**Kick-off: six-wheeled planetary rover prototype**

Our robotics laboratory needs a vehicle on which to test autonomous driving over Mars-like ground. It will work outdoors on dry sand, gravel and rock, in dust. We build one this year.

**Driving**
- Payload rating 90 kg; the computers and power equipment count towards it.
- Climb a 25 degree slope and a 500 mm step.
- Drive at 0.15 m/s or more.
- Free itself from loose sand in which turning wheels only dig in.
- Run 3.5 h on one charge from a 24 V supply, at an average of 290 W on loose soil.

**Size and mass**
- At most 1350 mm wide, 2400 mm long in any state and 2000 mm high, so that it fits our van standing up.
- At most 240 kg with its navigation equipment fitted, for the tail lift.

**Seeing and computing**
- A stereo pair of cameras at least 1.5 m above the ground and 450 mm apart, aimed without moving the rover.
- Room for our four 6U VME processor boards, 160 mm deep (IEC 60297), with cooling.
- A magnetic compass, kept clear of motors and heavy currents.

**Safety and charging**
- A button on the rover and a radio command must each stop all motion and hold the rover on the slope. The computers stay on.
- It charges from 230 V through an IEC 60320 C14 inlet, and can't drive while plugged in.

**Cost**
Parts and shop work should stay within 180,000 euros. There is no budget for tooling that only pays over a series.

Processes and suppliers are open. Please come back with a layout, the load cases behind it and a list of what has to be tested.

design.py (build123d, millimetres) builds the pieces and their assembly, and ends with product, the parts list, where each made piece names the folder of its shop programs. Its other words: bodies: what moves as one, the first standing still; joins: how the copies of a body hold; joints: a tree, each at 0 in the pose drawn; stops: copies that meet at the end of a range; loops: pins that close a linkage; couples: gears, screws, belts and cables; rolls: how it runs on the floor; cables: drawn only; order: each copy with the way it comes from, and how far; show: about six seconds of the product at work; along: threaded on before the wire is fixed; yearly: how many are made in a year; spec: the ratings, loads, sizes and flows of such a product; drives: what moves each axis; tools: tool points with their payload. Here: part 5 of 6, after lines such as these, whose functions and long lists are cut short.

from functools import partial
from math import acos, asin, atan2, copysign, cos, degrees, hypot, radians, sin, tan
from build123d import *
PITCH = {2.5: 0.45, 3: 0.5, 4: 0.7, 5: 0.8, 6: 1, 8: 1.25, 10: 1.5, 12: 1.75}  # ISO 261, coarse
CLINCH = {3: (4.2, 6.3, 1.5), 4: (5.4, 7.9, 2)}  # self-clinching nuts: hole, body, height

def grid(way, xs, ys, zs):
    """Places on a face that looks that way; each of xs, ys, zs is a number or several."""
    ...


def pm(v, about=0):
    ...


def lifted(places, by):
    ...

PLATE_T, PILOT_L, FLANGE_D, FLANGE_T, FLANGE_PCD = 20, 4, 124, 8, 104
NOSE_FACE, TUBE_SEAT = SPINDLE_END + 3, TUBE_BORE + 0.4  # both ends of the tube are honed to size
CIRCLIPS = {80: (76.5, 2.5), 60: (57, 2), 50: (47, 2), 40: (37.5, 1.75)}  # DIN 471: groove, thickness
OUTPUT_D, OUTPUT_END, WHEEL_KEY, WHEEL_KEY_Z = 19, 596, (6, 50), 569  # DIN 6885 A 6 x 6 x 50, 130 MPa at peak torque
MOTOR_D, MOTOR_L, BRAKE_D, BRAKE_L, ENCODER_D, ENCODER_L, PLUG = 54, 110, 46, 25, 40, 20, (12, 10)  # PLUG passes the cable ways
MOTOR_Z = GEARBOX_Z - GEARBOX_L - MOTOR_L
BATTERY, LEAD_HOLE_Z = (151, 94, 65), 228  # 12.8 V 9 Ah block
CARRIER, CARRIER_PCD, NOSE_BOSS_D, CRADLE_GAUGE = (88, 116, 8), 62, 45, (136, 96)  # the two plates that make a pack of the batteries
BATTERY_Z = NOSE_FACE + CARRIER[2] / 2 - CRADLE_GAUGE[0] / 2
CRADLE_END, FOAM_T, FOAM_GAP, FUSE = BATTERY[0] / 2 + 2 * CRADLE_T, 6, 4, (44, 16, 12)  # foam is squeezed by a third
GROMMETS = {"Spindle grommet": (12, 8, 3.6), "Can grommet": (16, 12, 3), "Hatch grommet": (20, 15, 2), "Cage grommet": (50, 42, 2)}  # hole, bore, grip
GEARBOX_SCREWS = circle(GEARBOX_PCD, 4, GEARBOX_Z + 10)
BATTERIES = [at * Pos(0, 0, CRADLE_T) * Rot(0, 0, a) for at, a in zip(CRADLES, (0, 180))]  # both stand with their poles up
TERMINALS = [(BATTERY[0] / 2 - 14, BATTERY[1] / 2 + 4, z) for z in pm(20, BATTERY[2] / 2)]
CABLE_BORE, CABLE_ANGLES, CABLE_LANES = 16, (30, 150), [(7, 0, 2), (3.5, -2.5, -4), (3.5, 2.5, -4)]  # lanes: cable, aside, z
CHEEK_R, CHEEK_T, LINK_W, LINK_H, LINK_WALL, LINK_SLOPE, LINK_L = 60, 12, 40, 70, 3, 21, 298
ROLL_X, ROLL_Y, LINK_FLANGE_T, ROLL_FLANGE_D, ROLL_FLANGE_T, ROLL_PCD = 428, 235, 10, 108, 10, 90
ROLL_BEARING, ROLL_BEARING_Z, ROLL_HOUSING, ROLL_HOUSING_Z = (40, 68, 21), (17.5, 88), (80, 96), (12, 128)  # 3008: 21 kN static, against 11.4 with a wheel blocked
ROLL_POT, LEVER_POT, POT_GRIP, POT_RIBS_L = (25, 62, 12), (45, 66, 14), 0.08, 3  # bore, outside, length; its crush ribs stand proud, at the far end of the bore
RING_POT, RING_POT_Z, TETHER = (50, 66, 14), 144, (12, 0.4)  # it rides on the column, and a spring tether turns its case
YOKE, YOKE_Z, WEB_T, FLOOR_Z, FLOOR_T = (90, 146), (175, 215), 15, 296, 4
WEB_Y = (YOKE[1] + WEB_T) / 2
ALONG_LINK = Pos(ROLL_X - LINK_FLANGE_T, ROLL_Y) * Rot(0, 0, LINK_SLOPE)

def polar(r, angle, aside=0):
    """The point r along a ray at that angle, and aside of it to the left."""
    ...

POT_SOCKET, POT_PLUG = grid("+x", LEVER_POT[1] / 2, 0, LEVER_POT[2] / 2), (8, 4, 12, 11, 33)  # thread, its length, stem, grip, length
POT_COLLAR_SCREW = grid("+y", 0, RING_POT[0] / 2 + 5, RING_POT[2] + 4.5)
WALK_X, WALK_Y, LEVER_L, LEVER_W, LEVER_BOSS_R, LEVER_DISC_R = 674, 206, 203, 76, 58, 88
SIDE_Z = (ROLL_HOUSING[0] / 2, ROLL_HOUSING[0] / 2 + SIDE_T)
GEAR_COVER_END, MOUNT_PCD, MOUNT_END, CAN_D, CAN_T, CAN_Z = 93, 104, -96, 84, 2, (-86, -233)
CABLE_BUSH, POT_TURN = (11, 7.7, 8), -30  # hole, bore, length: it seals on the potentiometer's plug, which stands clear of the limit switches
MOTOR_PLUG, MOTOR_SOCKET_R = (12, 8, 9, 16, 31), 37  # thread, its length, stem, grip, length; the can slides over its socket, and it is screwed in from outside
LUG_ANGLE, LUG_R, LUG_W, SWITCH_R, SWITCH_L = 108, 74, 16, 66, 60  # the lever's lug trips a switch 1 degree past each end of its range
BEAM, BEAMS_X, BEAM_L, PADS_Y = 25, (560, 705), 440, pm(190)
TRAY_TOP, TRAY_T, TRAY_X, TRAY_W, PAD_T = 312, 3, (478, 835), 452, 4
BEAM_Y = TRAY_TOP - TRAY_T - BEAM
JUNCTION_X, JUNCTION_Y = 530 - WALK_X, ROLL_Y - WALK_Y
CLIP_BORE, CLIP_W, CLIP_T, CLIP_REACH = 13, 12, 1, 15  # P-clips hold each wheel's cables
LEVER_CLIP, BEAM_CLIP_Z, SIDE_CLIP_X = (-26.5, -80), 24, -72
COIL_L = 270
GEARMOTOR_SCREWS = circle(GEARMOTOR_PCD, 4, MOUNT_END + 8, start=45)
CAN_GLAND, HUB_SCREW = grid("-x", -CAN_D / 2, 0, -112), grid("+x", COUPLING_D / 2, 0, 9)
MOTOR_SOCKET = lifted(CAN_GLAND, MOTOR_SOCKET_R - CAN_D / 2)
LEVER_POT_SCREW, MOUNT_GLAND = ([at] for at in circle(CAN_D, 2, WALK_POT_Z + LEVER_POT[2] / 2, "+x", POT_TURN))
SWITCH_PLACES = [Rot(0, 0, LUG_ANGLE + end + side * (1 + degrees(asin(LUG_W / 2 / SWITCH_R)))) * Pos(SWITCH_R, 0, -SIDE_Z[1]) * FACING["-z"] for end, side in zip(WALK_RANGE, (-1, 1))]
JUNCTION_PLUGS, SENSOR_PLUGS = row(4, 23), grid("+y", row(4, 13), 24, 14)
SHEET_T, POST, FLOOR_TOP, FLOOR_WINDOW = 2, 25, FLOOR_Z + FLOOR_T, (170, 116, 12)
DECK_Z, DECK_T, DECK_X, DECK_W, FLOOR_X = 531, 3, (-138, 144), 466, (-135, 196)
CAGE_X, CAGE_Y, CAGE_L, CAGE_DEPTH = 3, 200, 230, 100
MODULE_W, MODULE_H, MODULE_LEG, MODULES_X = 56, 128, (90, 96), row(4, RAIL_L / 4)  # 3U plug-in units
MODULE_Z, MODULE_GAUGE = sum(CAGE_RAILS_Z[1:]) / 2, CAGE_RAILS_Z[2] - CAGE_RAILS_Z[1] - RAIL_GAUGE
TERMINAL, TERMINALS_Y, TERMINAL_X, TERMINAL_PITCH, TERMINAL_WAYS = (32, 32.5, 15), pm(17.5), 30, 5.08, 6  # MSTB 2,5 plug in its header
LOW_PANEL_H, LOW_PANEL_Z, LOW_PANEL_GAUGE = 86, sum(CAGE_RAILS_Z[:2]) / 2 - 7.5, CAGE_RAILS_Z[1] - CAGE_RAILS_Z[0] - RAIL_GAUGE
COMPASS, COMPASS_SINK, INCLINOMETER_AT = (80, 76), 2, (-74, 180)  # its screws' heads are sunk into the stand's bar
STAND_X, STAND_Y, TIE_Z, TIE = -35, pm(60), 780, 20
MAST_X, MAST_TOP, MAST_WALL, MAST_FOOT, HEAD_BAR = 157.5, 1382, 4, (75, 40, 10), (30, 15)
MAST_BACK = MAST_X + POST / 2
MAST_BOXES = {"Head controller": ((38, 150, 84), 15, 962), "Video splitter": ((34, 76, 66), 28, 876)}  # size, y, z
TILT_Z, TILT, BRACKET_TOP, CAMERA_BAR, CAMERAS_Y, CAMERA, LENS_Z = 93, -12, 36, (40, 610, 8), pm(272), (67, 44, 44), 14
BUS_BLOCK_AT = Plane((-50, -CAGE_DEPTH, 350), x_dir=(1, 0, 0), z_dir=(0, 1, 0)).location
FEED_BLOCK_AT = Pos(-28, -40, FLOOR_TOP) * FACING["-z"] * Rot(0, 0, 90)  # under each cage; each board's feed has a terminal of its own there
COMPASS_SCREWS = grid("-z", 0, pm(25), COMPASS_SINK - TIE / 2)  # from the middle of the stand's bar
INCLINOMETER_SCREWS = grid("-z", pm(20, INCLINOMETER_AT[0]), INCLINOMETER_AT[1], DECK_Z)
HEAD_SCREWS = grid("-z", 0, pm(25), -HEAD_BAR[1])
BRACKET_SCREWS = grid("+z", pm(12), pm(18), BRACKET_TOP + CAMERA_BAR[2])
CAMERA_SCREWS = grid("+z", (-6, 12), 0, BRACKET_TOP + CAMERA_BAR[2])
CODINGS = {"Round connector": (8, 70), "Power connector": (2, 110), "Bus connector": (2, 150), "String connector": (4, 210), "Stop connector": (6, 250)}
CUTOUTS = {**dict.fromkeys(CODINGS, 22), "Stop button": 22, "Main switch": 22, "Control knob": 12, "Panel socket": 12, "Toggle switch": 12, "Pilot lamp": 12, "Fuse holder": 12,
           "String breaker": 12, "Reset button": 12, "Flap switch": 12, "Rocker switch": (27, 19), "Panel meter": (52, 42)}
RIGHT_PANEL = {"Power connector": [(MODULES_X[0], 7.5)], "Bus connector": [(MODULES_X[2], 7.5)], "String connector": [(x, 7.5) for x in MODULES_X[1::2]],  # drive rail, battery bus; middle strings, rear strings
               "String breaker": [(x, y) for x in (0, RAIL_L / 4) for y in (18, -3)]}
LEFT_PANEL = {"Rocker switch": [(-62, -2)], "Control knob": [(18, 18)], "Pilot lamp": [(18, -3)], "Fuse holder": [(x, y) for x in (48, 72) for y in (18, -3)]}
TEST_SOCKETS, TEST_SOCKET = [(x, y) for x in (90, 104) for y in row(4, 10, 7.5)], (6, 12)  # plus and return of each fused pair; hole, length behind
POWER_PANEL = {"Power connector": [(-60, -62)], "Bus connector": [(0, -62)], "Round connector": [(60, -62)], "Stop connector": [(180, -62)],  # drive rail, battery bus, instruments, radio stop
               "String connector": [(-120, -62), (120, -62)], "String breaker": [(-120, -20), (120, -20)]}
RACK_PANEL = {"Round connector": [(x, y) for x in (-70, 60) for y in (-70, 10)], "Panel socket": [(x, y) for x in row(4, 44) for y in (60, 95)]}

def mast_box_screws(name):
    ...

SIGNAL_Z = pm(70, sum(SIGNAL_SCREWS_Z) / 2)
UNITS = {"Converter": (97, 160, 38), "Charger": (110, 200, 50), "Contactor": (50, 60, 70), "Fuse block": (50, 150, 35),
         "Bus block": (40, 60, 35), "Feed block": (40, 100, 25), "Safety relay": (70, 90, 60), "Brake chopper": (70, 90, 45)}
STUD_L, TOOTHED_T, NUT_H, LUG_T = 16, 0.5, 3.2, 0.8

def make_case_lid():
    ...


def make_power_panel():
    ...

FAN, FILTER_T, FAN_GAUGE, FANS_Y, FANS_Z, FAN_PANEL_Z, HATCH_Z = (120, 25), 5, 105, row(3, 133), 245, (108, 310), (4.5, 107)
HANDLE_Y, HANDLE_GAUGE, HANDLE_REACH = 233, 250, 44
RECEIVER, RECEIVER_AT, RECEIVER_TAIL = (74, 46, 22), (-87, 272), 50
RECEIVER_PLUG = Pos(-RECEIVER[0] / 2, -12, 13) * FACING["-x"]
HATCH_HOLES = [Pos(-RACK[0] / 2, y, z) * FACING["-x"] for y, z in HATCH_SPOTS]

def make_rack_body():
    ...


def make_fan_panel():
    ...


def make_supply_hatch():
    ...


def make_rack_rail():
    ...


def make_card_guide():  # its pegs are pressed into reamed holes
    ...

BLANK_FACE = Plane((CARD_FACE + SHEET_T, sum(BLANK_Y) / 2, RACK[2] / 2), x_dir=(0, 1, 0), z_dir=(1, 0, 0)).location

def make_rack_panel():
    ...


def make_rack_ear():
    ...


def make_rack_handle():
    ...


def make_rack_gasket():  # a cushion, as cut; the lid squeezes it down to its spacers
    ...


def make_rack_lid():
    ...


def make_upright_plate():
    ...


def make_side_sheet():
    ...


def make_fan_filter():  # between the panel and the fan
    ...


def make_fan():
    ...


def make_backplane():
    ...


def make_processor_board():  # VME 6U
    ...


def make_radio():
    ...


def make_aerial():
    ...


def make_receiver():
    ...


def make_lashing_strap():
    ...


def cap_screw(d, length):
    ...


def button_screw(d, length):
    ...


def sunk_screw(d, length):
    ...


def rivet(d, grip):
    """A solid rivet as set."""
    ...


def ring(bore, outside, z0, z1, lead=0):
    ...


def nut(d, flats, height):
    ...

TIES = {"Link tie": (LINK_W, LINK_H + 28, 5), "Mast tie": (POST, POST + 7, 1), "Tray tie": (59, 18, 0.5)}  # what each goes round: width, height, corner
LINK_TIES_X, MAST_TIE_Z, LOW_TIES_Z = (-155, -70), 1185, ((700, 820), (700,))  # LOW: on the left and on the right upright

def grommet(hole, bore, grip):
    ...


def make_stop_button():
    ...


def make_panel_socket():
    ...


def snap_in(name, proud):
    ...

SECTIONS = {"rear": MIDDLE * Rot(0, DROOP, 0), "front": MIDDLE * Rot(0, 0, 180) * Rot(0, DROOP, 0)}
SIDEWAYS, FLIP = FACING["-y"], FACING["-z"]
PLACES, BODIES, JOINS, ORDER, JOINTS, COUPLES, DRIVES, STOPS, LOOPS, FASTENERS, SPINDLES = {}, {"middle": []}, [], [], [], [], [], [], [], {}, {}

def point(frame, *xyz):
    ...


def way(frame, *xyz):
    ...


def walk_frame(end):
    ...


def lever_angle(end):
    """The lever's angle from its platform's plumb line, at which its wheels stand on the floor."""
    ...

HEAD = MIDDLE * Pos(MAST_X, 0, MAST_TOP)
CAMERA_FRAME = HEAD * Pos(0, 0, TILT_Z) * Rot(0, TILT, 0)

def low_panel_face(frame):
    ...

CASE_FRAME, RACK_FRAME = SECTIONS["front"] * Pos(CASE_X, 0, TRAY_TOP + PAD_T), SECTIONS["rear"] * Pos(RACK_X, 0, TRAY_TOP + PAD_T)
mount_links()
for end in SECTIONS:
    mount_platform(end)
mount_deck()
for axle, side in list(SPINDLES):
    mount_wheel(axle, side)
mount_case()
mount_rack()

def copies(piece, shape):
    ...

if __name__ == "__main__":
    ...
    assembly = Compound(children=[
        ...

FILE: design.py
        *copies("Stop button", make_stop_button()),  # Stop button
        *copies("Panel meter", snap_in("Panel meter", 8)),  # Panel meter
        *copies("Panel socket", make_panel_socket()),  # Panel socket
        *copies("Power panel", make_power_panel()),  # Power panel
        *copies("Tray pad", ring(6.4, 20, 0, PAD_T)),  # Tray pad
        *copies("Lock nut", nut(6, 10, 7)),  # Lock nut
        *copies("Case lid", make_case_lid()),  # Case lid
        *copies("Rack body", make_rack_body()),  # Rack body
        *copies("Rack rivet", rivet(3, SHEET_T)),  # Rack rivet
        *copies("Rack rail", make_rack_rail()),  # Rack rail
        *copies("Card guide", make_card_guide()),  # Card guide
        *copies("Backplane", make_backplane()),  # Backplane
        *copies("Rack ear", make_rack_ear()),  # Rack ear
        *copies("Rack handle", make_rack_handle()),  # Rack handle
        *copies("Fan panel", make_fan_panel()),  # Fan panel
        *copies("Fan filter", make_fan_filter()),  # Fan filter
        *copies("Fan", make_fan()),  # Fan
        *copies("Supply hatch", make_supply_hatch()),  # Supply hatch
        *copies("Hatch grommet", grommet(*GROMMETS["Hatch grommet"])),  # Hatch grommet
        *copies("Side sheet", make_side_sheet()),  # Side sheet
        *copies("Receiver", make_receiver()),  # Receiver
        *copies("Processor board", make_processor_board()),  # Processor board
        *copies("Rack panel", make_rack_panel()),  # Rack panel
        *copies("Rack gasket", make_rack_gasket()),  # Rack gasket
        *copies("Lid spacer", ring(4.3, 8, 0, FOAM_GAP)),  # Lid spacer
        *copies("Rack lid", make_rack_lid()),  # Rack lid
        *copies("Radio", make_radio()),  # Radio
        *copies("Aerial", make_aerial()),  # Aerial
        *copies("Upright plate", make_upright_plate()),  # Upright plate
        *copies("Lashing strap", make_lashing_strap()),  # Lashing strap
        *copies("Button screw M3x6", button_screw(3, 6)),  # Button screw M3x6
        *copies("Button screw M3x8", button_screw(3, 8)),  # Button screw M3x8
        *copies("Button screw M4x8", button_screw(4, 8)),  # Button screw M4x8
        *copies("Button screw M4x10", button_screw(4, 10)),  # Button screw M4x10
        *copies("Button screw M4x12", button_screw(4, 12)),  # Button screw M4x12
        *copies("Button screw M4x16", button_screw(4, 16)),  # Button screw M4x16
        *copies("Button screw M4x20", button_screw(4, 20)),  # Button screw M4x20
        *copies("Button screw M4x25", button_screw(4, 25)),  # Button screw M4x25
        *copies("Button screw M4x30", button_screw(4, 30)),  # Button screw M4x30
        *copies("Button screw M5x10", button_screw(5, 10)),  # Button screw M5x10
        *copies("Button screw M5x16", button_screw(5, 16)),  # Button screw M5x16
        *copies("Button screw M6x16", button_screw(6, 16)),  # Button screw M6x16
        *copies("Button screw M6x25", button_screw(6, 25)),  # Button screw M6x25
        *copies("Button screw M6x30", button_screw(6, 30)),  # Button screw M6x30
        *copies("Button screw M6x35", button_screw(6, 35)),  # Button screw M6x35
        *copies("Button screw M6x40", button_screw(6, 40)),  # Button screw M6x40
        *copies("Cap screw M2.5x10", cap_screw(2.5, 10)),  # Cap screw M2.5x10
        *copies("Cap screw M4x8", cap_screw(4, 8)),  # Cap screw M4x8
        *copies("Cap screw M4x12", cap_screw(4, 12)),  # Cap screw M4x12
        *copies("Cap screw M4x16", cap_screw(4, 16)),  # Cap screw M4x16
        *copies("Cap screw M5x12", cap_screw(5, 12)),  # Cap screw M5x12
        *copies("Cap screw M5x20", cap_screw(5, 20)),  # Cap screw M5x20
        *copies("Cap screw M6x16", cap_screw(6, 16)),  # Cap screw M6x16
        *copies("Cap screw M6x25", cap_screw(6, 25)),  # Cap screw M6x25
        *copies("Cap screw M6x35", cap_screw(6, 35)),  # Cap screw M6x35
        *copies("Cap screw M6x45", cap_screw(6, 45)),  # Cap screw M6x45
        *copies("Cap screw M8x20", cap_screw(8, 20)),  # Cap screw M8x20
        *copies("Cap screw M8x25", cap_screw(8, 25)),  # Cap screw M8x25
        *copies("Cap screw M8x30", cap_screw(8, 30)),  # Cap screw M8x30
        *copies("Cap screw M8x35", cap_screw(8, 35)),  # Cap screw M8x35
        *copies("Cap screw M8x40", cap_screw(8, 40)),  # Cap screw M8x40
        *copies("Cap screw M8x50", cap_screw(8, 50)),  # Cap screw M8x50
        *copies("Cap screw M10x45", cap_screw(10, 45)),  # Cap screw M10x45
        *copies("Cap screw M10x100", cap_screw(10, 100)),  # Cap screw M10x100
        *copies("Cap screw M10x130", cap_screw(10, 130)),  # Cap screw M10x130
        *copies("Cap screw M12x70", cap_screw(12, 70)),  # Cap screw M12x70
        *copies("Sunk screw M3x8", sunk_screw(3, 8)),  # Sunk screw M3x8
        *copies("Sunk screw M3x10", sunk_screw(3, 10)),  # Sunk screw M3x10
        *copies("Sunk screw M4x12", sunk_screw(4, 12)),  # Sunk screw M4x12
        *copies("Sunk screw M5x25", sunk_screw(5, 25)),  # Sunk screw M5x25
        *copies("Sunk screw M8x25", sunk_screw(8, 25)),  # Sunk screw M8x25
    ])


def made(names, material, finish):
    return {name: {"folder": name.lower().replace(" ", "_"), "material": material, "finish": finish} for name in names.split(", ")}


def bought(sold_as, finish, material="steel", threads=(), **grams):
    """The pieces of one bought item; each keyword is a piece's name and gives its mass."""
    more = {"threads": list(threads)} if threads else {}
    return {name.replace("_", " "): {"bought": sold_as, "finish": finish, "material": material, "grams": mass, **more} for name, mass in grams.items()}


def threads(places, d, depth, male=False, pitch=None):
    return [{"male": male, "d": d, "pitch": pitch or PITCH[d], "from": point(at, 0, 0, 0), "to": point(at, 0, 0, -depth)} for at in places]


def in_panel(name, sold_as, finish, grams):
    return bought(sold_as, finish, "PA6", threads([Pos()], CUTOUTS[name], 22, True, 1), **{name: grams})


def coded(name, rating, grams):
    contacts, key = CODINGS[name]
    return in_panel(name, f"round connector with its plug, {contacts} contacts of {rating}, 24 V, coding key at {key} degrees, M22 x 1", "#3a3a34 paint", grams)


SOFT, HARD, PLAIN = "aluminium 5052-H32", "aluminium 7075-T6", "aluminium 6061-T6"
WHEEL_DRIVE = "planetary gearbox 614 to 1, three rows, 140 N m peak, with DC motor 24 V 90 W 5000 rpm, spring brake 0.25 N m and optical encoder"
STRAIN_WAVE = "strain wave reducer, high-torque cup component set 40, 160 to 1, 586 N m average and 841 N m peak"
GEARMOTOR = "planetary gear motor 23 to 1, 24 V 150 W, 215 rpm, 4.85 N m, with spring brake 0.25 N m and encoder"
COUPLING = "Oldham coupling 32 x 39, keyed bores 12, 9 N m"
LEVER_SENSOR = "hollow-shaft potentiometer 10k, bore 45, with M8 socket"
RING_SENSOR = "hollow-shaft potentiometer 10k, bore 50, with spring tether"
ROD_END = "high-misalignment rod end M10, female, 28 degrees, with its spacers"
PAN_TILT = "pan-tilt unit 24 V, stepper motors with self-locking worm gears and home switches, 2.5 N m"
PIECES = {
    **made("Wheel cone, Straight drum, Right hand drum, Left hand drum, Rim ring, Cone grouser, Drum grouser", "titanium grade 2", "titanium"),
    **made("Wheel cover", SOFT, "#7d7b78 paint"),
    **made("Cover rib, Hub ring", SOFT, "#74716c paint"),
    **made("Spindle, Spindle nose, Hub, Lever shaft, Column", HARD, "aluminium"),
    **made("Lever, Centre plate, Balance ring", HARD, "#77777a paint"),
    **made("Inner cheek, Outer cheek", HARD, "#66654f paint"),
    **made("Neck ring, Axle guard, Roll spacer, Roll housing, Gear side, Motor side, Gear cover, Motor mount, Yoke, Roll horn", PLAIN, "aluminium"),
    **made("Spindle tube, Stop shoe, Input spacer, Input sleeve", PLAIN, "aluminium"),
    **made("Centre cap", "brass C360", "brass"),
    **made("Roll pin, Drive flange", "alloy steel 42CrMo4", "zinc steel"),  # from quenched and tempered bar
    **made("Input shaft, Link dowel", "alloy steel 42CrMo4", "blackened steel"),
    **made("Cup washer, Cover shim", "stainless steel 304", "stainless steel"),
    **made("Link tube, Link sleeve, Link flange", "mild steel S235", "#34383b paint"),
    **made("Battery cradle, Battery strap, Motor can, Yoke web, Floor, Deck, Module panel, Fuse panel, Connector panel, Mast plate, Mast foot", SOFT, "aluminium"),
    **made("Carrier plate, Carrier ring, Left cage, Right cage, Rack body, Rack lid, Rack ear, Rack panel, Upright plate", SOFT, "aluminium"),
    **made("Fan panel, Supply hatch", SOFT, "#8b8a80 paint"),
    **made("Tray", SOFT, "black paint"),
    **made("Case base, Case lid, Case side, Inlet side, Inlet plate, Control panel, Power panel", SOFT, "#979896 paint"),
    **made("Supply plate, Trim strip", SOFT, "#b9b6a6 paint"),
    **made("Switch plate", SOFT, "#c9c9cc paint"),
    **made("Case post", PLAIN, "#979896 paint"),
    **made("Cage rail, Rack rail, Front post, Stand post, Stand bar, Tie bar, Camera bar, Tray beam, Mast upright, Mast rung, Mast head bar", PLAIN, "aluminium"),
    **made("Name plate", SOFT, "white paint"),
    **made("Side sheet", "acrylic", "white plastic"),
    **made("Rack gasket", "foam", "black rubber"),
    **made("Servo board", "FR4", "green plastic"),
    **FASTENERS,
    **{f"Button screw {size}": {"bought": f"ISO7380 {size}", "finish": "brass", "material": "brass C360"} for size in ("M4x25", "M6x30", "M6x35")},  # round the compass
    "Seam rivet": {"bought": "RIVET 3x3.8", "finish": "titanium", "material": "titanium grade 2"},
    "Grouser rivet": {"bought": "RIVET 3x4.3", "finish": "titanium", "material": "titanium grade 2"},
    "Drum rivet": {"bought": "RIVET 3x4.8", "finish": "titanium", "material": "titanium grade 2"},
    "Rib rivet": {"bought": "RIVET 2.5x2.9", "finish": "aluminium", "material": SOFT},
    "Rack rivet": {"bought": "RIVET 3x2", "finish": "aluminium", "material": SOFT},
    "Set screw": {"bought": "ISO4026 M4x5"}, "Dowel": {"bought": "ISO2338 6x24"}, "Standoff": {"bought": "STANDOFF M3x8"},
    "Balance rod": {"bought": "ROD M10x120"}, "Rod nut": {"bought": "ISO4035 M10"},
    "Nut": {"bought": "ISO4032 M4"}, "Lock nut": {"bought": "ISO7040 M6"}, "Link nut": {"bought": "ISO7040 M10"}, "Earth stud": {"bought": f"STUD M4x{STUD_L}"},
    **{f"Clinch nut M{d}": {"bought": f"CLINCH M{d}"} for d in CLINCH},
    **{name: {"bought": "cable tie 4.8 x 370, nylon, 220 N", "material": "PA6", "finish": "#d8d8d0 plastic", "flexible": True} for name in TIES},
    "Edge trim": {"bought": "rubber edge trim for 4 sheet, 550 long", "material": "rubber EPDM", "finish": "black rubber", "flexible": True},
    **bought("round spacer M4 x 4, bore 4.3, outside 8, aluminium", "aluminium", PLAIN, Lid_spacer=0.4),
    **bought("self-adhesive foam pad, 6 thick", "black rubber", "foam", Battery_pad=2),
    **bought("self-adhesive ribbed trim 42 x 1, aluminium, by the metre", "#8a8a88 paint", PLAIN, Ribbed_strip=40),
    **bought("split cable insert 17 x 12, for one 7 and two 3.5 cables", "black rubber", "rubber EPDM", Cable_seal=3),
    **bought("self-adhesive holder with blade fuse 32 V 25 A and keyed two-pole plug", "black plastic", "PA6", String_fuse=20),
    **bought("self-adhesive vent patch 30 x 14, stainless gauze, 40 % open", "stainless steel", "stainless steel 304", Vent_gauze=0.3),
    **bought("toothed lock washer DIN 6798 A 4.3", "zinc steel", Toothed_washer=0.2),
    **bought("crimp ring lug M4, tinned", "tin", "copper", Earth_lug=1),
    **bought("earth bar, ten screw terminals for 4 mm2, brass", "brass", "brass C360", Earth_bar=88),
    **bought("P-clip 13 x 12, nylon", "black plastic", "PA6", Cable_clip=2),
    **bought("card guide for 160 boards, IEC 60297", "black plastic", "PBT-GF30", Card_guide=9),
    **bought("diamond-coated friction shim 45.5 x 70 x 0.15", "bright steel", Gearbox_shim=2.5),
    **bought("diamond-coated friction shim 32.5 x 59 x 0.15", "bright steel", Cup_shim=2.5),
    **{name: {"bought": f"rubber grommet, hole {hole}, bore {bore}", "material": "rubber EPDM", "finish": "black rubber"} for name, (hole, bore, grip) in GROMMETS.items()},
    "Cable bush": {"bought": f"rubber cable bush, hole {CABLE_BUSH[0]}, bore {CABLE_BUSH[1]}", "material": "rubber EPDM", "finish": "black rubber"},
    **bought("sealed ball bearing 61816-2RS, 80 x 100 x 10", "ground steel", Bearing_61816_outer_ring=90, Bearing_61816_inner_ring=62),
    **bought("sealed ball bearing 6012-2RS, 60 x 95 x 18", "ground steel", Bearing_6012_outer_ring=270, Bearing_6012_inner_ring=150),
    **bought("sealed ball bearing 6902-2RS, 15 x 28 x 7", "ground steel", Bearing_6902_outer_ring=11, Bearing_6902_inner_ring=5),
    **bought("sealed double-row angular ball bearing 3808-2RS, 40 x 52 x 10", "ground steel", Bearing_3808_outer_ring=29, Bearing_3808_inner_ring=18),
    **bought("sealed double-row angular ball bearing 3008-2RS, 40 x 68 x 21", "ground steel", Bearing_3008_outer_ring=175, Bearing_3008_inner_ring=90),
    **bought("rotary shaft seal 80 x 95 x 8, NBR", "black rubber", "rubber NBR", Lip_seal=35),
    **bought("flanged bush 80 x 85 x 10, flange 100, steel-backed PTFE composite, 250 MPa static", "bronze", Pitch_bush=82),
    **bought("shim ring DIN 988 80 x 100 x 1, hardened", "bright steel", Thrust_washer=22),
    **bought("wrapped composite bush 50 x 55 x 40", "bronze", Ring_bush=120),
    **{f"Circlip {d}": {"bought": f"external circlip DIN 471 {d} x {t}", "material": "spring steel", "finish": "blackened steel", "flexible": True} for d, (root, t) in CIRCLIPS.items()},
    "Bore circlip": {"bought": "internal circlip DIN 472 68 x 2.5", "material": "spring steel", "finish": "blackened steel", "flexible": True},
    **bought("parallel key DIN 6885 A 6 x 6 x 50", "bright steel", Wheel_key=14),
    **bought("parallel key DIN 6885 A 4 x 4 x 12", "bright steel", Coupling_key=1.4),
    **bought(COUPLING, "bright steel", threads=threads(HUB_SCREW, 4, 8), Coupling_hub=80),
    **bought(COUPLING, "black plastic", "acetal (POM)", Coupling_disc=9),
    **bought("parallel key DIN 6885 A 5 x 5 x 20", "bright steel", Input_key=4),
    **bought("large washer 4.3 x 20 x 1.5", "zinc steel", End_washer=4),
    **bought("polyurethane buffer 44 x 36 x 12 on a steel plate, 90 Shore A, 12 kN", "black rubber", Stop_buffer=58),
    **bought("spacer 6.4 x 20 x 4", "black plastic", "PA6", Tray_pad=2),
    **bought(ROD_END, "zinc steel", threads=threads(grid("+x", 43, 0, 0), 10, 24), Rod_end=75),
    **bought(ROD_END, "bright steel", Rod_end_ball=45),
    **bought("hollow-shaft potentiometer 10k, bore 25", "black plastic", "PA6-GF30", Potentiometer_case=45, Potentiometer_rotor=15),
    **bought(LEVER_SENSOR, "black plastic", "PA6-GF30", threads(POT_SOCKET, *POT_PLUG[:2], pitch=1), Lever_potentiometer_case=40),
    **bought(LEVER_SENSOR, "black plastic", "PA6-GF30", Lever_potentiometer_rotor=20),
    **bought("keyed cable plug M8 x 1, three contacts, long coupling nut", "black plastic", "brass C360", threads([Pos()], *POT_PLUG[:2], True, 1), Potentiometer_plug=9),
    **bought("keyed cable plug M12 x 1, two contacts of 12 A and six for signals, long coupling nut", "black plastic", "brass C360", threads([Pos()], *MOTOR_PLUG[:2], True, 1), Motor_plug=22),
    **bought(RING_SENSOR, "bright steel", "PA6-GF30", Pitch_potentiometer_case=50),
    **bought(RING_SENSOR, "bright steel", "PA6-GF30", threads(POT_COLLAR_SCREW, 4, 5), Pitch_potentiometer_rotor=25),
    **bought("inductive limit switch M8 x 1, 5 to 30 V, NPN open collector, normally closed, 2 mm on all metals", "bright steel", threads=threads([Pos(0, 0, 11)], 8, SWITCH_L, True, 1), Limit_switch=20),
    **bought(WHEEL_DRIVE, "blackened steel", threads=threads(lifted(GEARBOX_SCREWS, -10), 5, 12), Wheel_gearbox=1250),
    **bought(WHEEL_DRIVE, "bright steel", threads=threads([Pos(0, 0, OUTPUT_END)], 5, 13), Wheel_planet_carrier=1050),
    **bought(WHEEL_DRIVE, "zinc steel", Wheel_motor=720, Wheel_brake=180),
    **bought(WHEEL_DRIVE, "copper", Wheel_armature=380),
    **bought(WHEEL_DRIVE, "black plastic", Wheel_encoder=30),
    **bought("lithium iron phosphate battery 12.8 V 9 Ah, 15 A, fit for two in series, 151 x 65 x 94", "dark grey plastic", "ABS", Battery=1200),
    **bought(STRAIN_WAVE, "bright steel", Circular_spline=850, Flexspline=340, Wave_generator=510),
    **bought(GEARMOTOR, "zinc steel", threads=threads(lifted(GEARMOTOR_SCREWS, -8), 4, 10) + threads(MOTOR_SOCKET, *MOTOR_PLUG[:2], pitch=1), Walking_motor=1850),
    **bought(GEARMOTOR, "bright steel", Walking_motor_shaft=35),
    **bought("junction block with four coded round plugs and four sensor sockets, 24 V 16 A", "black plastic", "PA6", Junction_block=180),
    **bought(PAN_TILT, "#23262c paint", PLAIN, threads(lifted(HEAD_SCREWS, -HEAD_BAR[1]), 6, 12), Pan_base=680),
    **bought(PAN_TILT, "#23262c paint", PLAIN, Pan_body=560),
    **bought(PAN_TILT, "#23262c paint", PLAIN, threads(lifted(BRACKET_SCREWS, -CAMERA_BAR[2]), 4, 8), Tilt_bracket=90),
    **bought("CCD camera 12 V 3 W with C-mount lens", "#23262c paint", PLAIN, threads(lifted(CAMERA_SCREWS, -CAMERA_BAR[2]), 4, 9), Camera=260),
    **bought("pan-tilt controller 24 V 13 W", "black paint", PLAIN, threads(lifted(mast_box_screws("Head controller"), -SHEET_T), 4, 9), Head_controller=260),
    **bought("video and sync splitter 12 V", "black paint", PLAIN, threads(lifted(mast_box_screws("Video splitter"), -SHEET_T), 4, 9), Video_splitter=130),
    **bought("fluxgate compass 12 V", "black plastic", "ABS", threads(lifted(COMPASS_SCREWS, COMPASS_SINK - TIE), 4, 9), Compass=330),
    **bought("two-axis inclinometer 12 V", "black paint", PLAIN, threads(lifted(INCLINOMETER_SCREWS, -DECK_T), 4, 9), Inclinometer=220),
    **bought("bus distribution box with two ribbon cables", "grey paint", PLAIN, Signal_box=450),
    **bought("bus distribution box with two ribbon cables", "#a9835f plastic", "PVC", Ribbon_cable=45),
    **bought("terminal block, 6 ways at 5.08, header with plug, 12 A, coded at way 1", "#3f8a5c plastic", "PA6", Supply_terminal=12),
    **bought("terminal block, 6 ways at 5.08, header with plug, 12 A, coded at way 6", "#3f8a5c plastic", "PA6", Axis_terminal=12),
    **bought("DC converter 24 V to 5 V and 12 V, 150 W, with undervoltage lock-out at 21 V", "aluminium", PLAIN, Converter=550),
    **bought("lithium iron phosphate charger 230 V to 29.2 V 8 A, class I with earth terminal, fused on both sides, with drive inhibit contact", "aluminium", PLAIN, Charger=950),
    **bought("contactor 24 V 80 A, with undervoltage cut-out at 21 V", "black plastic", "PA6", Contactor=350),
    **bought("fuse block, 12 ways, 100 A, with main fuse 80 A", "black plastic", "PA6", Fuse_block=240),
    **bought("covered two-pole distribution block 100 A, with a fused way of 3 A", "black plastic", "PA6", Bus_block=130),
    **bought("covered terminal block 24 V 41 A, two circuits of two poles, each pole with one way in and two out for 4 mm2", "black plastic", "PA6", Feed_block=110),
    **bought("safety relay 24 V, two channels with cross-fault watch and manual reset, three contacts of 6 A", "yellow plastic", "PA6", Safety_relay=250),
    **bought("brake chopper 24 V with its resistor, 150 W, clamps at 31 V", "aluminium", PLAIN, Brake_chopper=380),
    **bought("IEC appliance inlet C14, 10 A, screwed, 4.8 mm tabs", "black plastic", "PA6 V0", Mains_inlet=12),
    **bought("sprung flap 88 x 65 on its hinge, screwed", "black plastic", "PA6", Inlet_flap=13),
    **bought("fan filter 120 x 5, polyester mat in a plastic frame", "black plastic", "PBT-GF30", Fan_filter=15),
    **bought("fan 120 x 25, 12 V 2 W", "black plastic", "PBT-GF30", threads(grid("+z", pm(FAN_GAUGE / 2), pm(FAN_GAUGE / 2), FAN[1]), 4, FAN[1]), Fan=140),
    **bought("VME backplane, 6U", "green plastic", "FR4", Backplane=380),
    **bought("VME processor board 6U, 5 V 20 W", "aluminium", "FR4", Processor_board=480),
    **bought("bow handle 10 x 250, M5", "aluminium", PLAIN, threads(grid("-x", 0, 0, pm(HANDLE_GAUGE / 2)), 5, 11), Rack_handle=70),
    **bought("radio modem 12 V with whip aerial", "#d9d6bd plastic", "ABS", threads(grid("-z", 0, pm(25), 0), 4, 9), Radio=380),
    **bought("radio modem 12 V with whip aerial", "black plastic", Aerial=25),
    **bought("radio stop receiver 12 V, two safety contacts that open on a stop or a lost signal, six-pole plug", "black plastic", "ABS", Receiver=70),
    **bought("lashing strap 20 with cam buckle", "#2a282c fabric", "fabric", Lashing_strap=70),
    **coded("Round connector", "16 A", 70),
    **coded("Power connector", "80 A for 10 mm2", 85),
    **coded("Bus connector", "80 A for 10 mm2", 85),
    **coded("String connector", "30 A", 70),
    **coded("Stop connector", "5 A", 65),
    **in_panel("String breaker", "push-pull circuit breaker 28 V 15 A, M12 x 1", "black plastic", 25),
    **in_panel("Reset button", "push button 24 V 1 A, M12 x 1", "black plastic", 8),
    **in_panel("Flap switch", "plunger switch 24 V 1 A, two contacts closed while pressed, moulded cable, M12 x 1", "black plastic", 15),
    **in_panel("Stop button", "emergency stop button, latching, two channels, 24 V 3 A, M22 x 1", "red plastic", 40),
    **in_panel("Main switch", "rotary main switch 24 V 100 A, M22 x 1", "black plastic", 70),
    **in_panel("Control knob", "rotary selector with knob, M12 x 1", "black plastic", 20),
    **in_panel("Panel socket", "panel socket 24 V 5 A, M12 x 1", "#d8d8d0 plastic", 10),
    **in_panel("Toggle switch", "toggle switch 24 V 6 A, M12 x 1", "black plastic", 15),
    **in_panel("Pilot lamp", "pilot lamp 24 V, M12 x 1", "#3c8a90 plastic", 8),

    **in_panel("Fuse holder", "fuse holder with fuse 32 V 25 A, M12 x 1", "black plastic", 10),
    **bought("rocker switch 24 V 16 A, snap-in", "#4a4240 plastic", "PA6", Rocker_switch=12),
    **bought("test socket 2 mm with series resistor 1k, snap-in", "black plastic", "PA6", Test_socket=1),
    **bought("panel meter 30 V, snap-in", "#6a6660 plastic", "ABS", Panel_meter=45),
    **bought("panel nut M22 x 1", "zinc steel", threads=threads([Pos(0, 0, 4)], 22, 4, pitch=1), Panel_nut_M22=7),
    **bought("panel nut M12 x 1", "zinc steel", threads=threads([Pos(0, 0, 3)], 12, 3, pitch=1), Panel_nut_M12=2),
    **bought("panel nut M8 x 1", "zinc steel", threads=threads([Pos(0, 0, 4)], 8, 4, pitch=1), Panel_nut_M8=2),
}


def on(body, frame, *corners):
    return [(body, Vector(point(frame, *corner))) for corner in corners]


def bends(d, *runs):
    """Spots (body, point, heading) of a cable through the corners of the runs, each corner bent as widely as its legs allow."""
    corners = [corner for run in runs for corner in run]
    legs = [b - a for (_, a), (_, b) in zip(corners, corners[1:])]
    room = [leg.length / (1 if k in (0, len(legs) - 1) else 2) for k, leg in enumerate(legs)]
    spots = [(*corners[0], legs[0])]
    for k, (body, here) in enumerate(corners[1:-1]):
        reach = min(room[k], room[k + 1], 14 * d)
        spots += [(body, here - legs[k].normalized() * reach, legs[k]), (body, here + legs[k + 1].normalized() * reach, legs[k + 1])]
    spots.append((*corners[-1], legs[-1]))
    spots = [spot for spot, after in zip(spots, spots[1:]) if (spot[1] - after[1]).length > d] + spots[-1:]
    spots[0] = (*corners[0], legs[0])
    return [(body, at, leg.normalized()) for body, at, leg in spots]


def lay(d, colour, spots):
    CABLES.append({"d": d, "finish": f"{colour} rubber", "through": [[body, [round(v, 2) for v in at], [round(v, 4) for v in ahead]] for body, at, ahead in spots]})


def cable(d, colour, *runs):
    lay(d, colour, bends(d, *runs))


def in_bundle(spots, up, aside, over):
    """The spots of a cable that lies aside of and over the middle line of a bundle, which bends without twisting."""
    lane, before = [], spots[0][2]
    for body, at, ahead in spots:
        up, before = up - (before + ahead) * (up.dot(ahead) / (1 + before.dot(ahead))), ahead
        lane.append((body, at + up * over + up.cross(ahead) * aside, ahead))
    return lane


def wheel_bundle(end, out):
    """From the seal in the lever's rim to the clip on its face, in an open coil about the walking axis to the clip under the beam, and out through the clip on the side plate."""
    walk, lever, platform, ring = walk_frame(end), f"{end} axle", f"{end} platform", CLIP_BORE / 2 + CLIP_T
    swung, (x, y), z = walk * Rot(0, 0, lever_angle(end)), LEVER_CLIP, PLATE_T / 2 + ring
    beam_x, top = BEAMS_X[1] - WALK_X, BEAM_Y - WALK_Y
    def to_clip(body, frame, *corners):
        spots = bends(CABLE_LANES[0][0], on(body, frame, *[(a, b, out * c) for a, b, c in corners]))
        _, at, ahead = spots[-1]
        return spots + [(body, at + ahead * CLIP_W, ahead)]
    seal = [(out * a, b - LEVER_L, 0) for a, b in (polar(LEVER_DISC_R + r, CABLE_ANGLES[1]) for r in (0, 14))]
    face = [(-91, -126, 4), (-47, y, z)] if out > 0 else [(92, -122, 4), (60, -96, z + 2), (14, -124, z), (-48, -132, z), (-65, -106, z), (-48, y, z)]
    first, last = degrees(atan2(y, x + CLIP_W / 2)) + lever_angle(end), degrees(atan2(top - ring, beam_x + CLIP_W / 2))
    r = COIL_L / radians(last - first)
    coil = [(body, Vector(point(walk, *polar(r, angle), out * height)), Vector(way(walk, *polar(1, angle + 90 + inward), 0)))
            for body, angle, inward, height in ((lever, first + 40, -2, z + 2), (platform, last - 70, -7, BEAM_CLIP_Z))]
    onward = [(beam_x + CLIP_W / 2, top - ring, BEAM_CLIP_Z), (0, top - ring, BEAM_CLIP_Z), (SIDE_CLIP_X + 22, top + 4, 12), (SIDE_CLIP_X, top + ring, 31), (SIDE_CLIP_X, top + ring, sum(SIDE_Z) / 2 - CLIP_W / 2)]
    return to_clip(lever, swung, *seal, *face, (x - CLIP_W / 2, y, z)) + coil + to_clip(platform, walk, *onward)


def over_link(end, y, layer, ties=2):
    """Tied to the top of a link, in a lane across it."""
    return on(f"{end} link", SECTIONS[end] * SIDEWAYS * ALONG_LINK, *[(x, LINK_H / 2 + 4.5 + 8 * layer, -y) for x in (50 - LINK_L, LINK_TIES_X[ties - 1] + 42)])


def to_link(side, x, z, end, y, layer, ties=2):
    """In through the window of a yoke web, up through the floor in a loop that pays out as the frame flexes, and out along a link."""
    top = 365 + 8 * layer
    return under_floor(side, x, z) + middle((x, side * 38, top)) + on("middle", HALVES[end], (70, y, top), (70, y, 240 + 8 * layer)) + over_link(end, y, layer, ties)


def bow_to_rear_link(y, layer, side=1):
    """From the foot of the mast, in a bow that pays out as the frame flexes."""
    return middle((235, side * (125 + 7 * layer), 235), (135, side * (135 + 7 * layer), 205)) + on("rear link", SECTIONS["rear"], (115, y + side * 15, 205 + 8 * layer)) + over_link("rear", y, layer)


def under_floor(side, x, z):
    """Inward through the window of a yoke web."""
    return middle((x, side * 160, z), (x, side * 38, z))


def plug(end, out, k, dy=0, start=165):
    """Into a junction block from outside; out is 1 on the gear side."""
    return on(f"{end} platform", walk_frame(end), *[(JUNCTION_X + JUNCTION_PLUGS[k], JUNCTION_Y + dy, out * z) for z in (start, SIDE_Z[1] + 52)])


def sensor_plug(end, out, k):
    """Down into one of the small sockets of a junction block."""
    frame = walk_frame(end) * Pos(JUNCTION_X, JUNCTION_Y, out * SIDE_Z[1]) * (FLIP if out < 0 else Pos()) * SENSOR_PLUGS[k]
    return on(f"{end} platform", frame, (0, -28, PLUG[1] + 12), (0, 0, PLUG[1] + 12), (0, 0, PLUG[1]))


def round_roll_joint(end, out, k):
    return on(f"{end} link", SECTIONS[end], (405, -out * 75, 262 + 9 * k)) + on(f"{end} platform", SECTIONS[end], (450, -out * 170, 255 + 12 * k)) + plug(end, out, k)


def from_module(side, k):
    x = MODULES_X[k] + TERMINAL_AT
    return on("middle", CAGE_SIDES[side], (x, 20, MODULE_Z + TERMINALS_Y[1]), (x, 72, MODULE_Z + TERMINALS_Y[1]), (x - 15, 66, 380), (x - 15, 40, 252))


def from_supply_terminal(side, k, ways, out, aside):
    """From its ways, first to last, and down between the plugs of the low panel."""
    x, z = MODULES_X[k] + TERMINAL_AT, MODULE_Z + TERMINALS_Y[0] + (sum(ways) / 2 - 3.5) * TERMINAL_PITCH
    return on("middle", CAGE_SIDES[side], (x, 20, z), (x, out, z), (x - aside, out - 4, 370))


def from_connector(k, dx=0):
    x = MODULES_X[k] + dx
    return on("middle", low_panel_face(CAGE_SIDES[1]), (x, 7.5, 56), (x, 7.5, 110), (x, -100, 100), (x + dx, -105, 10))


def to_power_panel(name, k):
    x, y = POWER_PANEL[name][k]
    return on("front platform", POWER_FACE, (x, y - 50, 125), (x, y, 110), (x, y, 56))


def to_rack_panel(name, k, lane):
    x, y = RACK_PANEL[name][k]
    rear, tied = SECTIONS["rear"], (TRAY_W / 2 + 5 + 7 * (lane % 3), TRAY_TOP - 5.5 - 7 * (lane // 3))
    return (on("rear link", rear, (400, 70 + 4 * lane, 290 - 6 * lane)) + on("rear platform", rear, (385, 235, 205 + 7 * lane), (500, *tied), (880, *tied),
            (935 + 6 * lane, 205, 280 + 8 * lane)) + on("rear platform", RACK_FRAME * BLANK_FACE, (x + 10, y - 60, 135 + 4 * lane), (x, y, 115), (x, y, 56 if name == "Round connector" else 10)))


def wire_wheel(axle, side):
    """The axis cable and the two battery leads leave through the spindle and the plate; gives their runs up to there."""
    _, fixed, body = SPINDLES[axle, side]
    here, hole = partial(on, body, fixed), CABLE_ANGLES[1]
    def out(k):
        d, aside, z = CABLE_LANES[k]
        return [(*polar(-5, hole, aside), 85), (*polar(-5, hole, aside), z), (*polar(45, hole, aside), z), (*polar(90 if axle == "middle" else LEVER_DISC_R, hole, aside), z)]
    top, fuse = CARRIER[1] / 2, NOSE_FACE + CARRIER[2] + FUSE[2] / 2
    for at, side in zip(BATTERIES, (1, -1)):  # both poles of each battery go to the fuse holder
        for k, (spot, colour) in enumerate(zip(TERMINALS, ("red", "black"))):
            x, y, z = point(at, *spot)
            cable(3.5, colour, here((x, y, z), (x, 86 + 4 * k, z), (side * (18 - 7 * k), 86 + 4 * k, fuse), (side * (18 - 7 * k), top, fuse)))
    def lead(x, k):
        return here((x, top + PLUG[1], fuse), (x, top + 26, fuse), (x, top + 8, BATTERY_Z), (x, top + 8, LEAD_HOLE_Z), (x, 42, LEAD_HOLE_Z), (x, 10, LEAD_HOLE_Z), *out(k))
    coil = [(*polar(31, 90 * k), 200 - 4.5 * k) for k in range(13)]
    return [here((0, 0, MOTOR_Z - BRAKE_L - ENCODER_L - PLUG[1]), (0, 0, 230), (-12, -18, 214), (14, -31, 205), *coil, (0, 20, 125), *out(0)), lead(2, 1), lead(-2, 2)], here


def wire_chassis():
    for (axle, side), (_, fixed, body) in SPINDLES.items():
        (axis, plus, minus), here = wire_wheel(axle, side)
        y = 1 if side == "right" else -1
        if axle == "middle":
            def rise(k):
                return here((-52, 92, 8 - 7 * k), (-50, 163, 8 - 7 * k), (6 * k - 6, 163, 46 + 3 * k), (6 * k - 6, 238, 46 + 3 * k))  # through the yoke
            cable(7, "grey", from_module(y, 2), under_floor(y, 22 * y, 232)[:1], rise(0)[::-1], axis[::-1])
            for k, (colour, run) in enumerate((("red", plus), ("black", minus)), 1):
                cable(3.5, colour, run, rise(k), under_floor(1, 5 * k + 3 * y, 234)[:1], from_connector(1, 4 * k - 6)[::-1])
            continue
        out = 1 if way(fixed, 0, 0, 1)[1] * way(walk_frame(axle), 0, 0, 1)[1] > 0 else -1
        for (d, aside, z), colour, run, socket in zip(CABLE_LANES, ("black", "red", "black"), (axis, plus, minus), (3, 2, 2)):
            lane = in_bundle(wheel_bundle(axle, out), Vector(way(fixed, 0, 0, 1)), aside, z)
            owner, at, ahead = lane[-1]
            beyond = [(owner, at), (owner, at + ahead * (152 - (sum(SIDE_Z) + CLIP_W) / 2))]
            lay(d, colour, bends(d, run)[:-1] + lane[:-1] + bends(d, beyond, plug(axle, out, socket, -0.8 * out * aside, 152)))
        k = 0 if (axle == "rear") == (y < 0) else 3
        cable(7, "grey", from_module(y, k), to_link(y, 0 if axle == "rear" else 10, 240, axle, -out * 15, 0), round_roll_joint(axle, out, 0))
        if axle == "rear":
            cable(7, "#d8cdb0", from_connector(3, 4 * out), to_link(1, -22 + 4 * out, 249, axle, -out * 15, 1), round_roll_joint(axle, out, 1))
        else:
            cable(7, "black", round_roll_joint(axle, out, 1)[:0:-1], on("front platform", SECTIONS[axle], (330, -out * 135, 275)), to_power_panel("String connector", 0 if out > 0 else 1))
    for end, y in (("front", -1), ("rear", 1)):
        here = partial(on, f"{end} platform", walk_frame(end))
        tail, pot_tail = point(MOTOR_SOCKET[0], 0, 0, MOTOR_PLUG[-1]), LEVER_POT[1] / 2 + POT_PLUG[-1] - CAN_D / 2
        cable(7, "black", from_module(y, 1), to_link(y, -10 if end == "rear" else 20, 249, end, 7.5, 0), on(f"{end} link", SECTIONS[end], (400, 70, 272)),
              here((-235, 45, -185), (-150, 25, -205), (-102, 4, -175), (-98, 0, tail[2]), tail))
        cable(4, "grey", from_supply_terminal(y, 1, (1, 4), 46, 8), on("middle", CAGE_SIDES[y], (MODULES_X[1] + TERMINAL_AT - 8, 20, 264)), to_link(y, -34 if end == "rear" else 38, 260, end, 15, 2.2),
              on(f"{end} link", SECTIONS[end], (400, 58, 298)), on(f"{end} platform", SECTIONS[end], (452, 150, 292)), sensor_plug(end, -1, 3))  # both limit switches, to their lever's own board
        cable(4, "grey", here(*[point(MOUNT_GLAND[0], 0, 0, pot_tail + reach) for reach in (0, 20)], (-86, 66, -110)), sensor_plug(end, -1, 0))
        for k, at in enumerate(SWITCH_PLACES[::-1], 1):
            x, y, z = point(at, 0, 0, PLATE_T / 2 + 9 - SIDE_Z[1] + SWITCH_L)
            cable(4, "grey", here((x, y, z), (x, y, z - 20), (x - 24, 44 + 10 * k, z - 24 - 8 * k), (-105, 58 + 8 * k, z - 26 - 8 * k)), sensor_plug(end, -1, k))
        cable(4, "grey", here((ROLL_X + ROLL_HOUSING_Z[1] - WALK_X - 3, JUNCTION_Y + 25, 0), (-92, JUNCTION_Y + 25, 0), (-92, 90, 12), (-92, 90, 88), (-96, 64, 112)), sensor_plug(end, 1, 2))
    cable(14, "#d8cdb0", from_connector(2), to_link(1, 30, 238, "front", -8, 0.5, 1), to_power_panel("Bus connector", 0))
    cable(14, "#d8cdb0", from_connector(0), to_link(1, 48, 248, "front", -8, 2.2, 1), to_power_panel("Power connector", 0))
    cable(8, "black", signal_box(-20), middle((55, -20, 275), (55, -20, 380)), to_link(1, 0, 0, "front", 6, 1.5, 1)[3:], to_power_panel("Round connector", 0))
    cable(5, "yellow", signal_box(-10, 266), middle((44, -10, 266), (44, -10, 394)), to_link(1, 0, 0, "front", 15, 1, 1)[3:], to_power_panel("Stop connector", 0))  # the radio stop's two channels


def signal_box(y, z=275):
    return middle((MAST_BACK + 18, y, SIGNAL_Z[0]), (MAST_BACK + 18, y, z))


def wire_deck():
    hole_z = LOW_PANEL_Z + 10
    def inside(side, *corners):
        return on("middle", CAGE_SIDES[side], *corners)
    def behind(side, x, y, reach=62):
        return on("middle", low_panel_face(CAGE_SIDES[side]), (x, y, -22), (x, y, -reach))
    def to_block(side, x, y):
        """To the terminal of a cage's bus block that is nearest a part of its panel."""
        (length, width, height), (at_x, _, at_z) = UNITS["Bus block"], BUS_BLOCK_AT.position
        x, z, top = max(-length / 2 + 5, min(length / 2 - 5, -x - at_x)) + at_x, max(-width / 2 + 4, min(width / 2 - 4, LOW_PANEL_Z + y - at_z)) + at_z, SHEET_T + height - CAGE_DEPTH
        return inside(side, (x, top + 18, z), (x, top, z))
    for side in (-1, 1):
        (width, length, height), (at_x, at_y, _) = UNITS["Feed block"], FEED_BLOCK_AT.position
        z = FLOOR_Z - height / 2
        for out, spot in zip((-1, 1), LEFT_PANEL["Fuse holder"][side + 1:]):  # each fuse feeds one circuit of a feed block
            lane = out * (7 + 3.5 * side)
            cable(7, "white", behind(-1, spot[0] - 3.5, spot[1], 46), inside(-1, (-side * lane, -50, hole_z - 12)),
                  inside(side, (lane, -165, hole_z - 12), (lane, -165, 260), (lane, -110, 260), (lane, -82, z), (lane, at_y - width / 2, z)))
        for k, x in enumerate(x + TERMINAL_AT - 15 for x in MODULES_X):  # and each board has its own feed from there
            into = [(x, at_y + width / 2, z)] if abs(x - at_x) < length / 2 else [(x, at_y + 10, z), (at_x + copysign(length / 2, x - at_x), at_y + 10, z)]
            cable(7, "white", from_supply_terminal(side, k, (5, 6), 57, 15), inside(side, (x, 26, z), *into))
        for k, x in enumerate(MODULES_X):
            cable(3, "grey", middle((MAST_BACK, side * (14 + 5 * k), 380), (90, side * (14 + 5 * k), 380)),
                  inside(side, (4 * k - 6, -150, hole_z + 14), (4 * k - 6, -56, hole_z + 14), (x + 4, -56, 385), (x + 8, -73, 434), (x + TERMINAL_AT - 5, -73, 434)))
    (rail,), (bus,), breakers = (RIGHT_PANEL[name] for name in ("Power connector", "Bus connector", "String breaker"))
    for k, (x, y) in enumerate(breakers):  # each string's plus goes through its breaker
        plug_x, lane = RIGHT_PANEL["String connector"][k // 2][0], 7.5 + (y - 7.5) / 3
        cable(3.5, "red", behind(1, plug_x + (3 if plug_x < x else -3), lane, 38), behind(1, x + (-3 if plug_x < x else 3), y, 38)[::-1])
        cable(3.5, "red", behind(1, x + (3 if plug_x < x else -3), y, 44), to_block(1, x, 2 * y - 7.5))
        cable(3.5, "black", behind(1, plug_x + (-3 if plug_x < x else 3), lane, 48), to_block(1, 44 + 12 * (k // 2), 2 * y - 7.5))
    cable(14, "red", behind(1, *bus)[:1], to_block(1, *bus)[1:])
    x, y, z = BUS_BLOCK_AT.position
    cable(14, "red", behind(1, *rail, 64), inside(1, (0, -62, hole_z)), inside(-1, (12, -80, hole_z), (x + UNITS["Bus block"][0] / 2, -80, hole_z)))
    for name, spots in LEFT_PANEL.items():
        for x, y in spots:
            if name == "Fuse holder":
                cable(7, "red", behind(-1, x + 3.5, y, 36), to_block(-1, x + 3.5, y))
            else:
                cable(4, "red", behind(-1, x, y, 42), to_block(-1, x, 3 * y))
    for k, (x, y) in enumerate(TEST_SOCKETS):
        socket = on("middle", low_panel_face(CAGE_SIDES[-1]), (x, y, -TEST_SOCKET[1]), (x, y, -36))
        cable(2, "red", socket, behind(-1, *LEFT_PANEL["Fuse holder"][k], 36)[::-1]) if k < 4 else cable(2, "black", socket, to_block(-1, x, y))
    high = TIE_Z + (TIE + COMPASS[1]) / 2  # the compass's socket; its cable goes over the mast's rung
    cable(4, "black", middle((STAND_X + 62, 0, high), (STAND_X + 95, 0, high), (MAST_BACK + 20, 12, high - 13), (MAST_BACK + 20, 12, SIGNAL_Z[1])))
    socket = RING_POT_Z + RING_POT[2] / 2 + 1
    cable(4, "grey", on("balance", PLACES["Balance ring"][0], (0, -RING_POT[1] / 2 - PLUG[1], socket), (0, -62, socket)), middle((22, -58, 163), (12, -42, 164), (12, -42, 268)), signal_box(-30)[::-1])

    (size, y, z), (splitter, splitter_y, splitter_z) = MAST_BOXES.values()
    x, tied = MAST_BACK + 20, WEB_Y + POST / 2 + 3.5
    def behind_upright(y, ties_z, aside=3.5):
        return middle(*[(MAST_BACK + aside, y, z) for z in (max(ties_z) + 24, max(ties_z) - 8, min(ties_z) - 40)])
    for k, camera in enumerate(CAMERAS_Y):
        shift = 8 * k
        cable(6, "black", on("tilt", CAMERA_FRAME, (CAMERA[0] + 2, camera, LENS_Z), (110, camera, LENS_Z), (70, camera / 2, 30), (45, camera / 9, 48)),
              middle((265 + shift, 20, 1400), (330 + 2 * shift, 20, 1215), (290 + shift, 35, 1110 - 2 * shift), (161 - shift, tied + 30, 1085), (161 - shift, tied, MAST_TIE_Z - 45), (161 - shift, tied, MAST_TIE_Z + 60), (118 - shift, 108, 1340 + shift), (88 - shift, 152, 1330 + shift), (135 - shift, 122, 1150),
                     (95 - shift, 112, 900), (140, 130, 830 + shift), (x, 135, splitter_z - 10 + 2 * shift), (x, splitter_y + splitter[1] / 2, splitter_z - 10 + 2 * shift)))
        cable(6, "black", middle((x, splitter_y + 10 * k, splitter_z - splitter[2] / 2), (x, splitter_y + 10 * k, 790)), behind_upright(WEB_Y - 4 + shift, LOW_TIES_Z[1]),
              middle((222, 30 + shift, 540), (222, 25 + shift, 320)), bow_to_rear_link(shift, 1), to_rack_panel("Panel socket", 4 + 2 * k, k))
    cable(6, "black", on("middle", HEAD, (86, -17, 22), (125, -17, 22), (105, -30, -70)), middle((x, -40, 1200), (x, -40, z + size[2] / 2)))
    cable(4, "black", on("pan", HEAD, (70, 0, 66), (130, 0, 66)), on("middle", HEAD, (150, 85, 25), (90, 140, 20), (20, 110, 20), (20, 38, 20)))  # its loop pays out as the head pans
    cable(5, "grey", middle((x, -45, z - size[2] / 2), (x, -45, 890)), behind_upright(-WEB_Y - 6, LOW_TIES_Z[0], 4.2), middle((x, -45, 560), (x, -45, SIGNAL_Z[1])))
    cable(4, "grey", middle((x, 0, splitter_z - splitter[2] / 2), (x, 0, 800), (x + 20, -50, 770)), behind_upright(5 - WEB_Y, LOW_TIES_Z[0][:1]), middle((x, -20, 560), (x, -20, SIGNAL_Z[1])))
    cable(6, "#d9622b", middle((INCLINOMETER_AT[0] + 61, INCLINOMETER_AT[1], DECK_Z + 32), (70, INCLINOMETER_AT[1], DECK_Z + 32), (190, 125, 570), (232, 55, 500), (230, 45, 320)),
          bow_to_rear_link(-14, 2), to_rack_panel("Panel socket", 2, 2))
    for k, y in enumerate((-7.5, 0)):
        cable(7, "black", signal_box(12 * k, 255), bow_to_rear_link(y, 0), to_rack_panel("Round connector", 2 + k, 3 + k))
    x, y, z = HATCH_HOLES[-1].position
    cable(10, "#4a4c4a", signal_box(30, 250), bow_to_rear_link(6, 2.2), on("rear platform", RACK_FRAME, (x - 75, y - 45, -55), (x - 65, y, z), (x + 80, y, z), (x + 80, 150, 100), (x + 80, 50, 100), (x + 80, 50, SHEET_T + UNITS["Converter"][2])))
    x, y, z = point(RACK_FRAME.inverse() * PLACES["Receiver"][0] * RECEIVER_PLUG, 0, 0, RECEIVER_TAIL)  # its supply and both its contacts
    cable(5, "black", signal_box(-50, 262), bow_to_rear_link(-7.5, 1, -1), on("rear link", SECTIONS["rear"], (400, -60, 290)), on("rear platform", SECTIONS["rear"], (385, -200, 220)),
          on("rear platform", RACK_FRAME, (x - 26, y, 20), (x - 26, y, z), (x, y, z)))
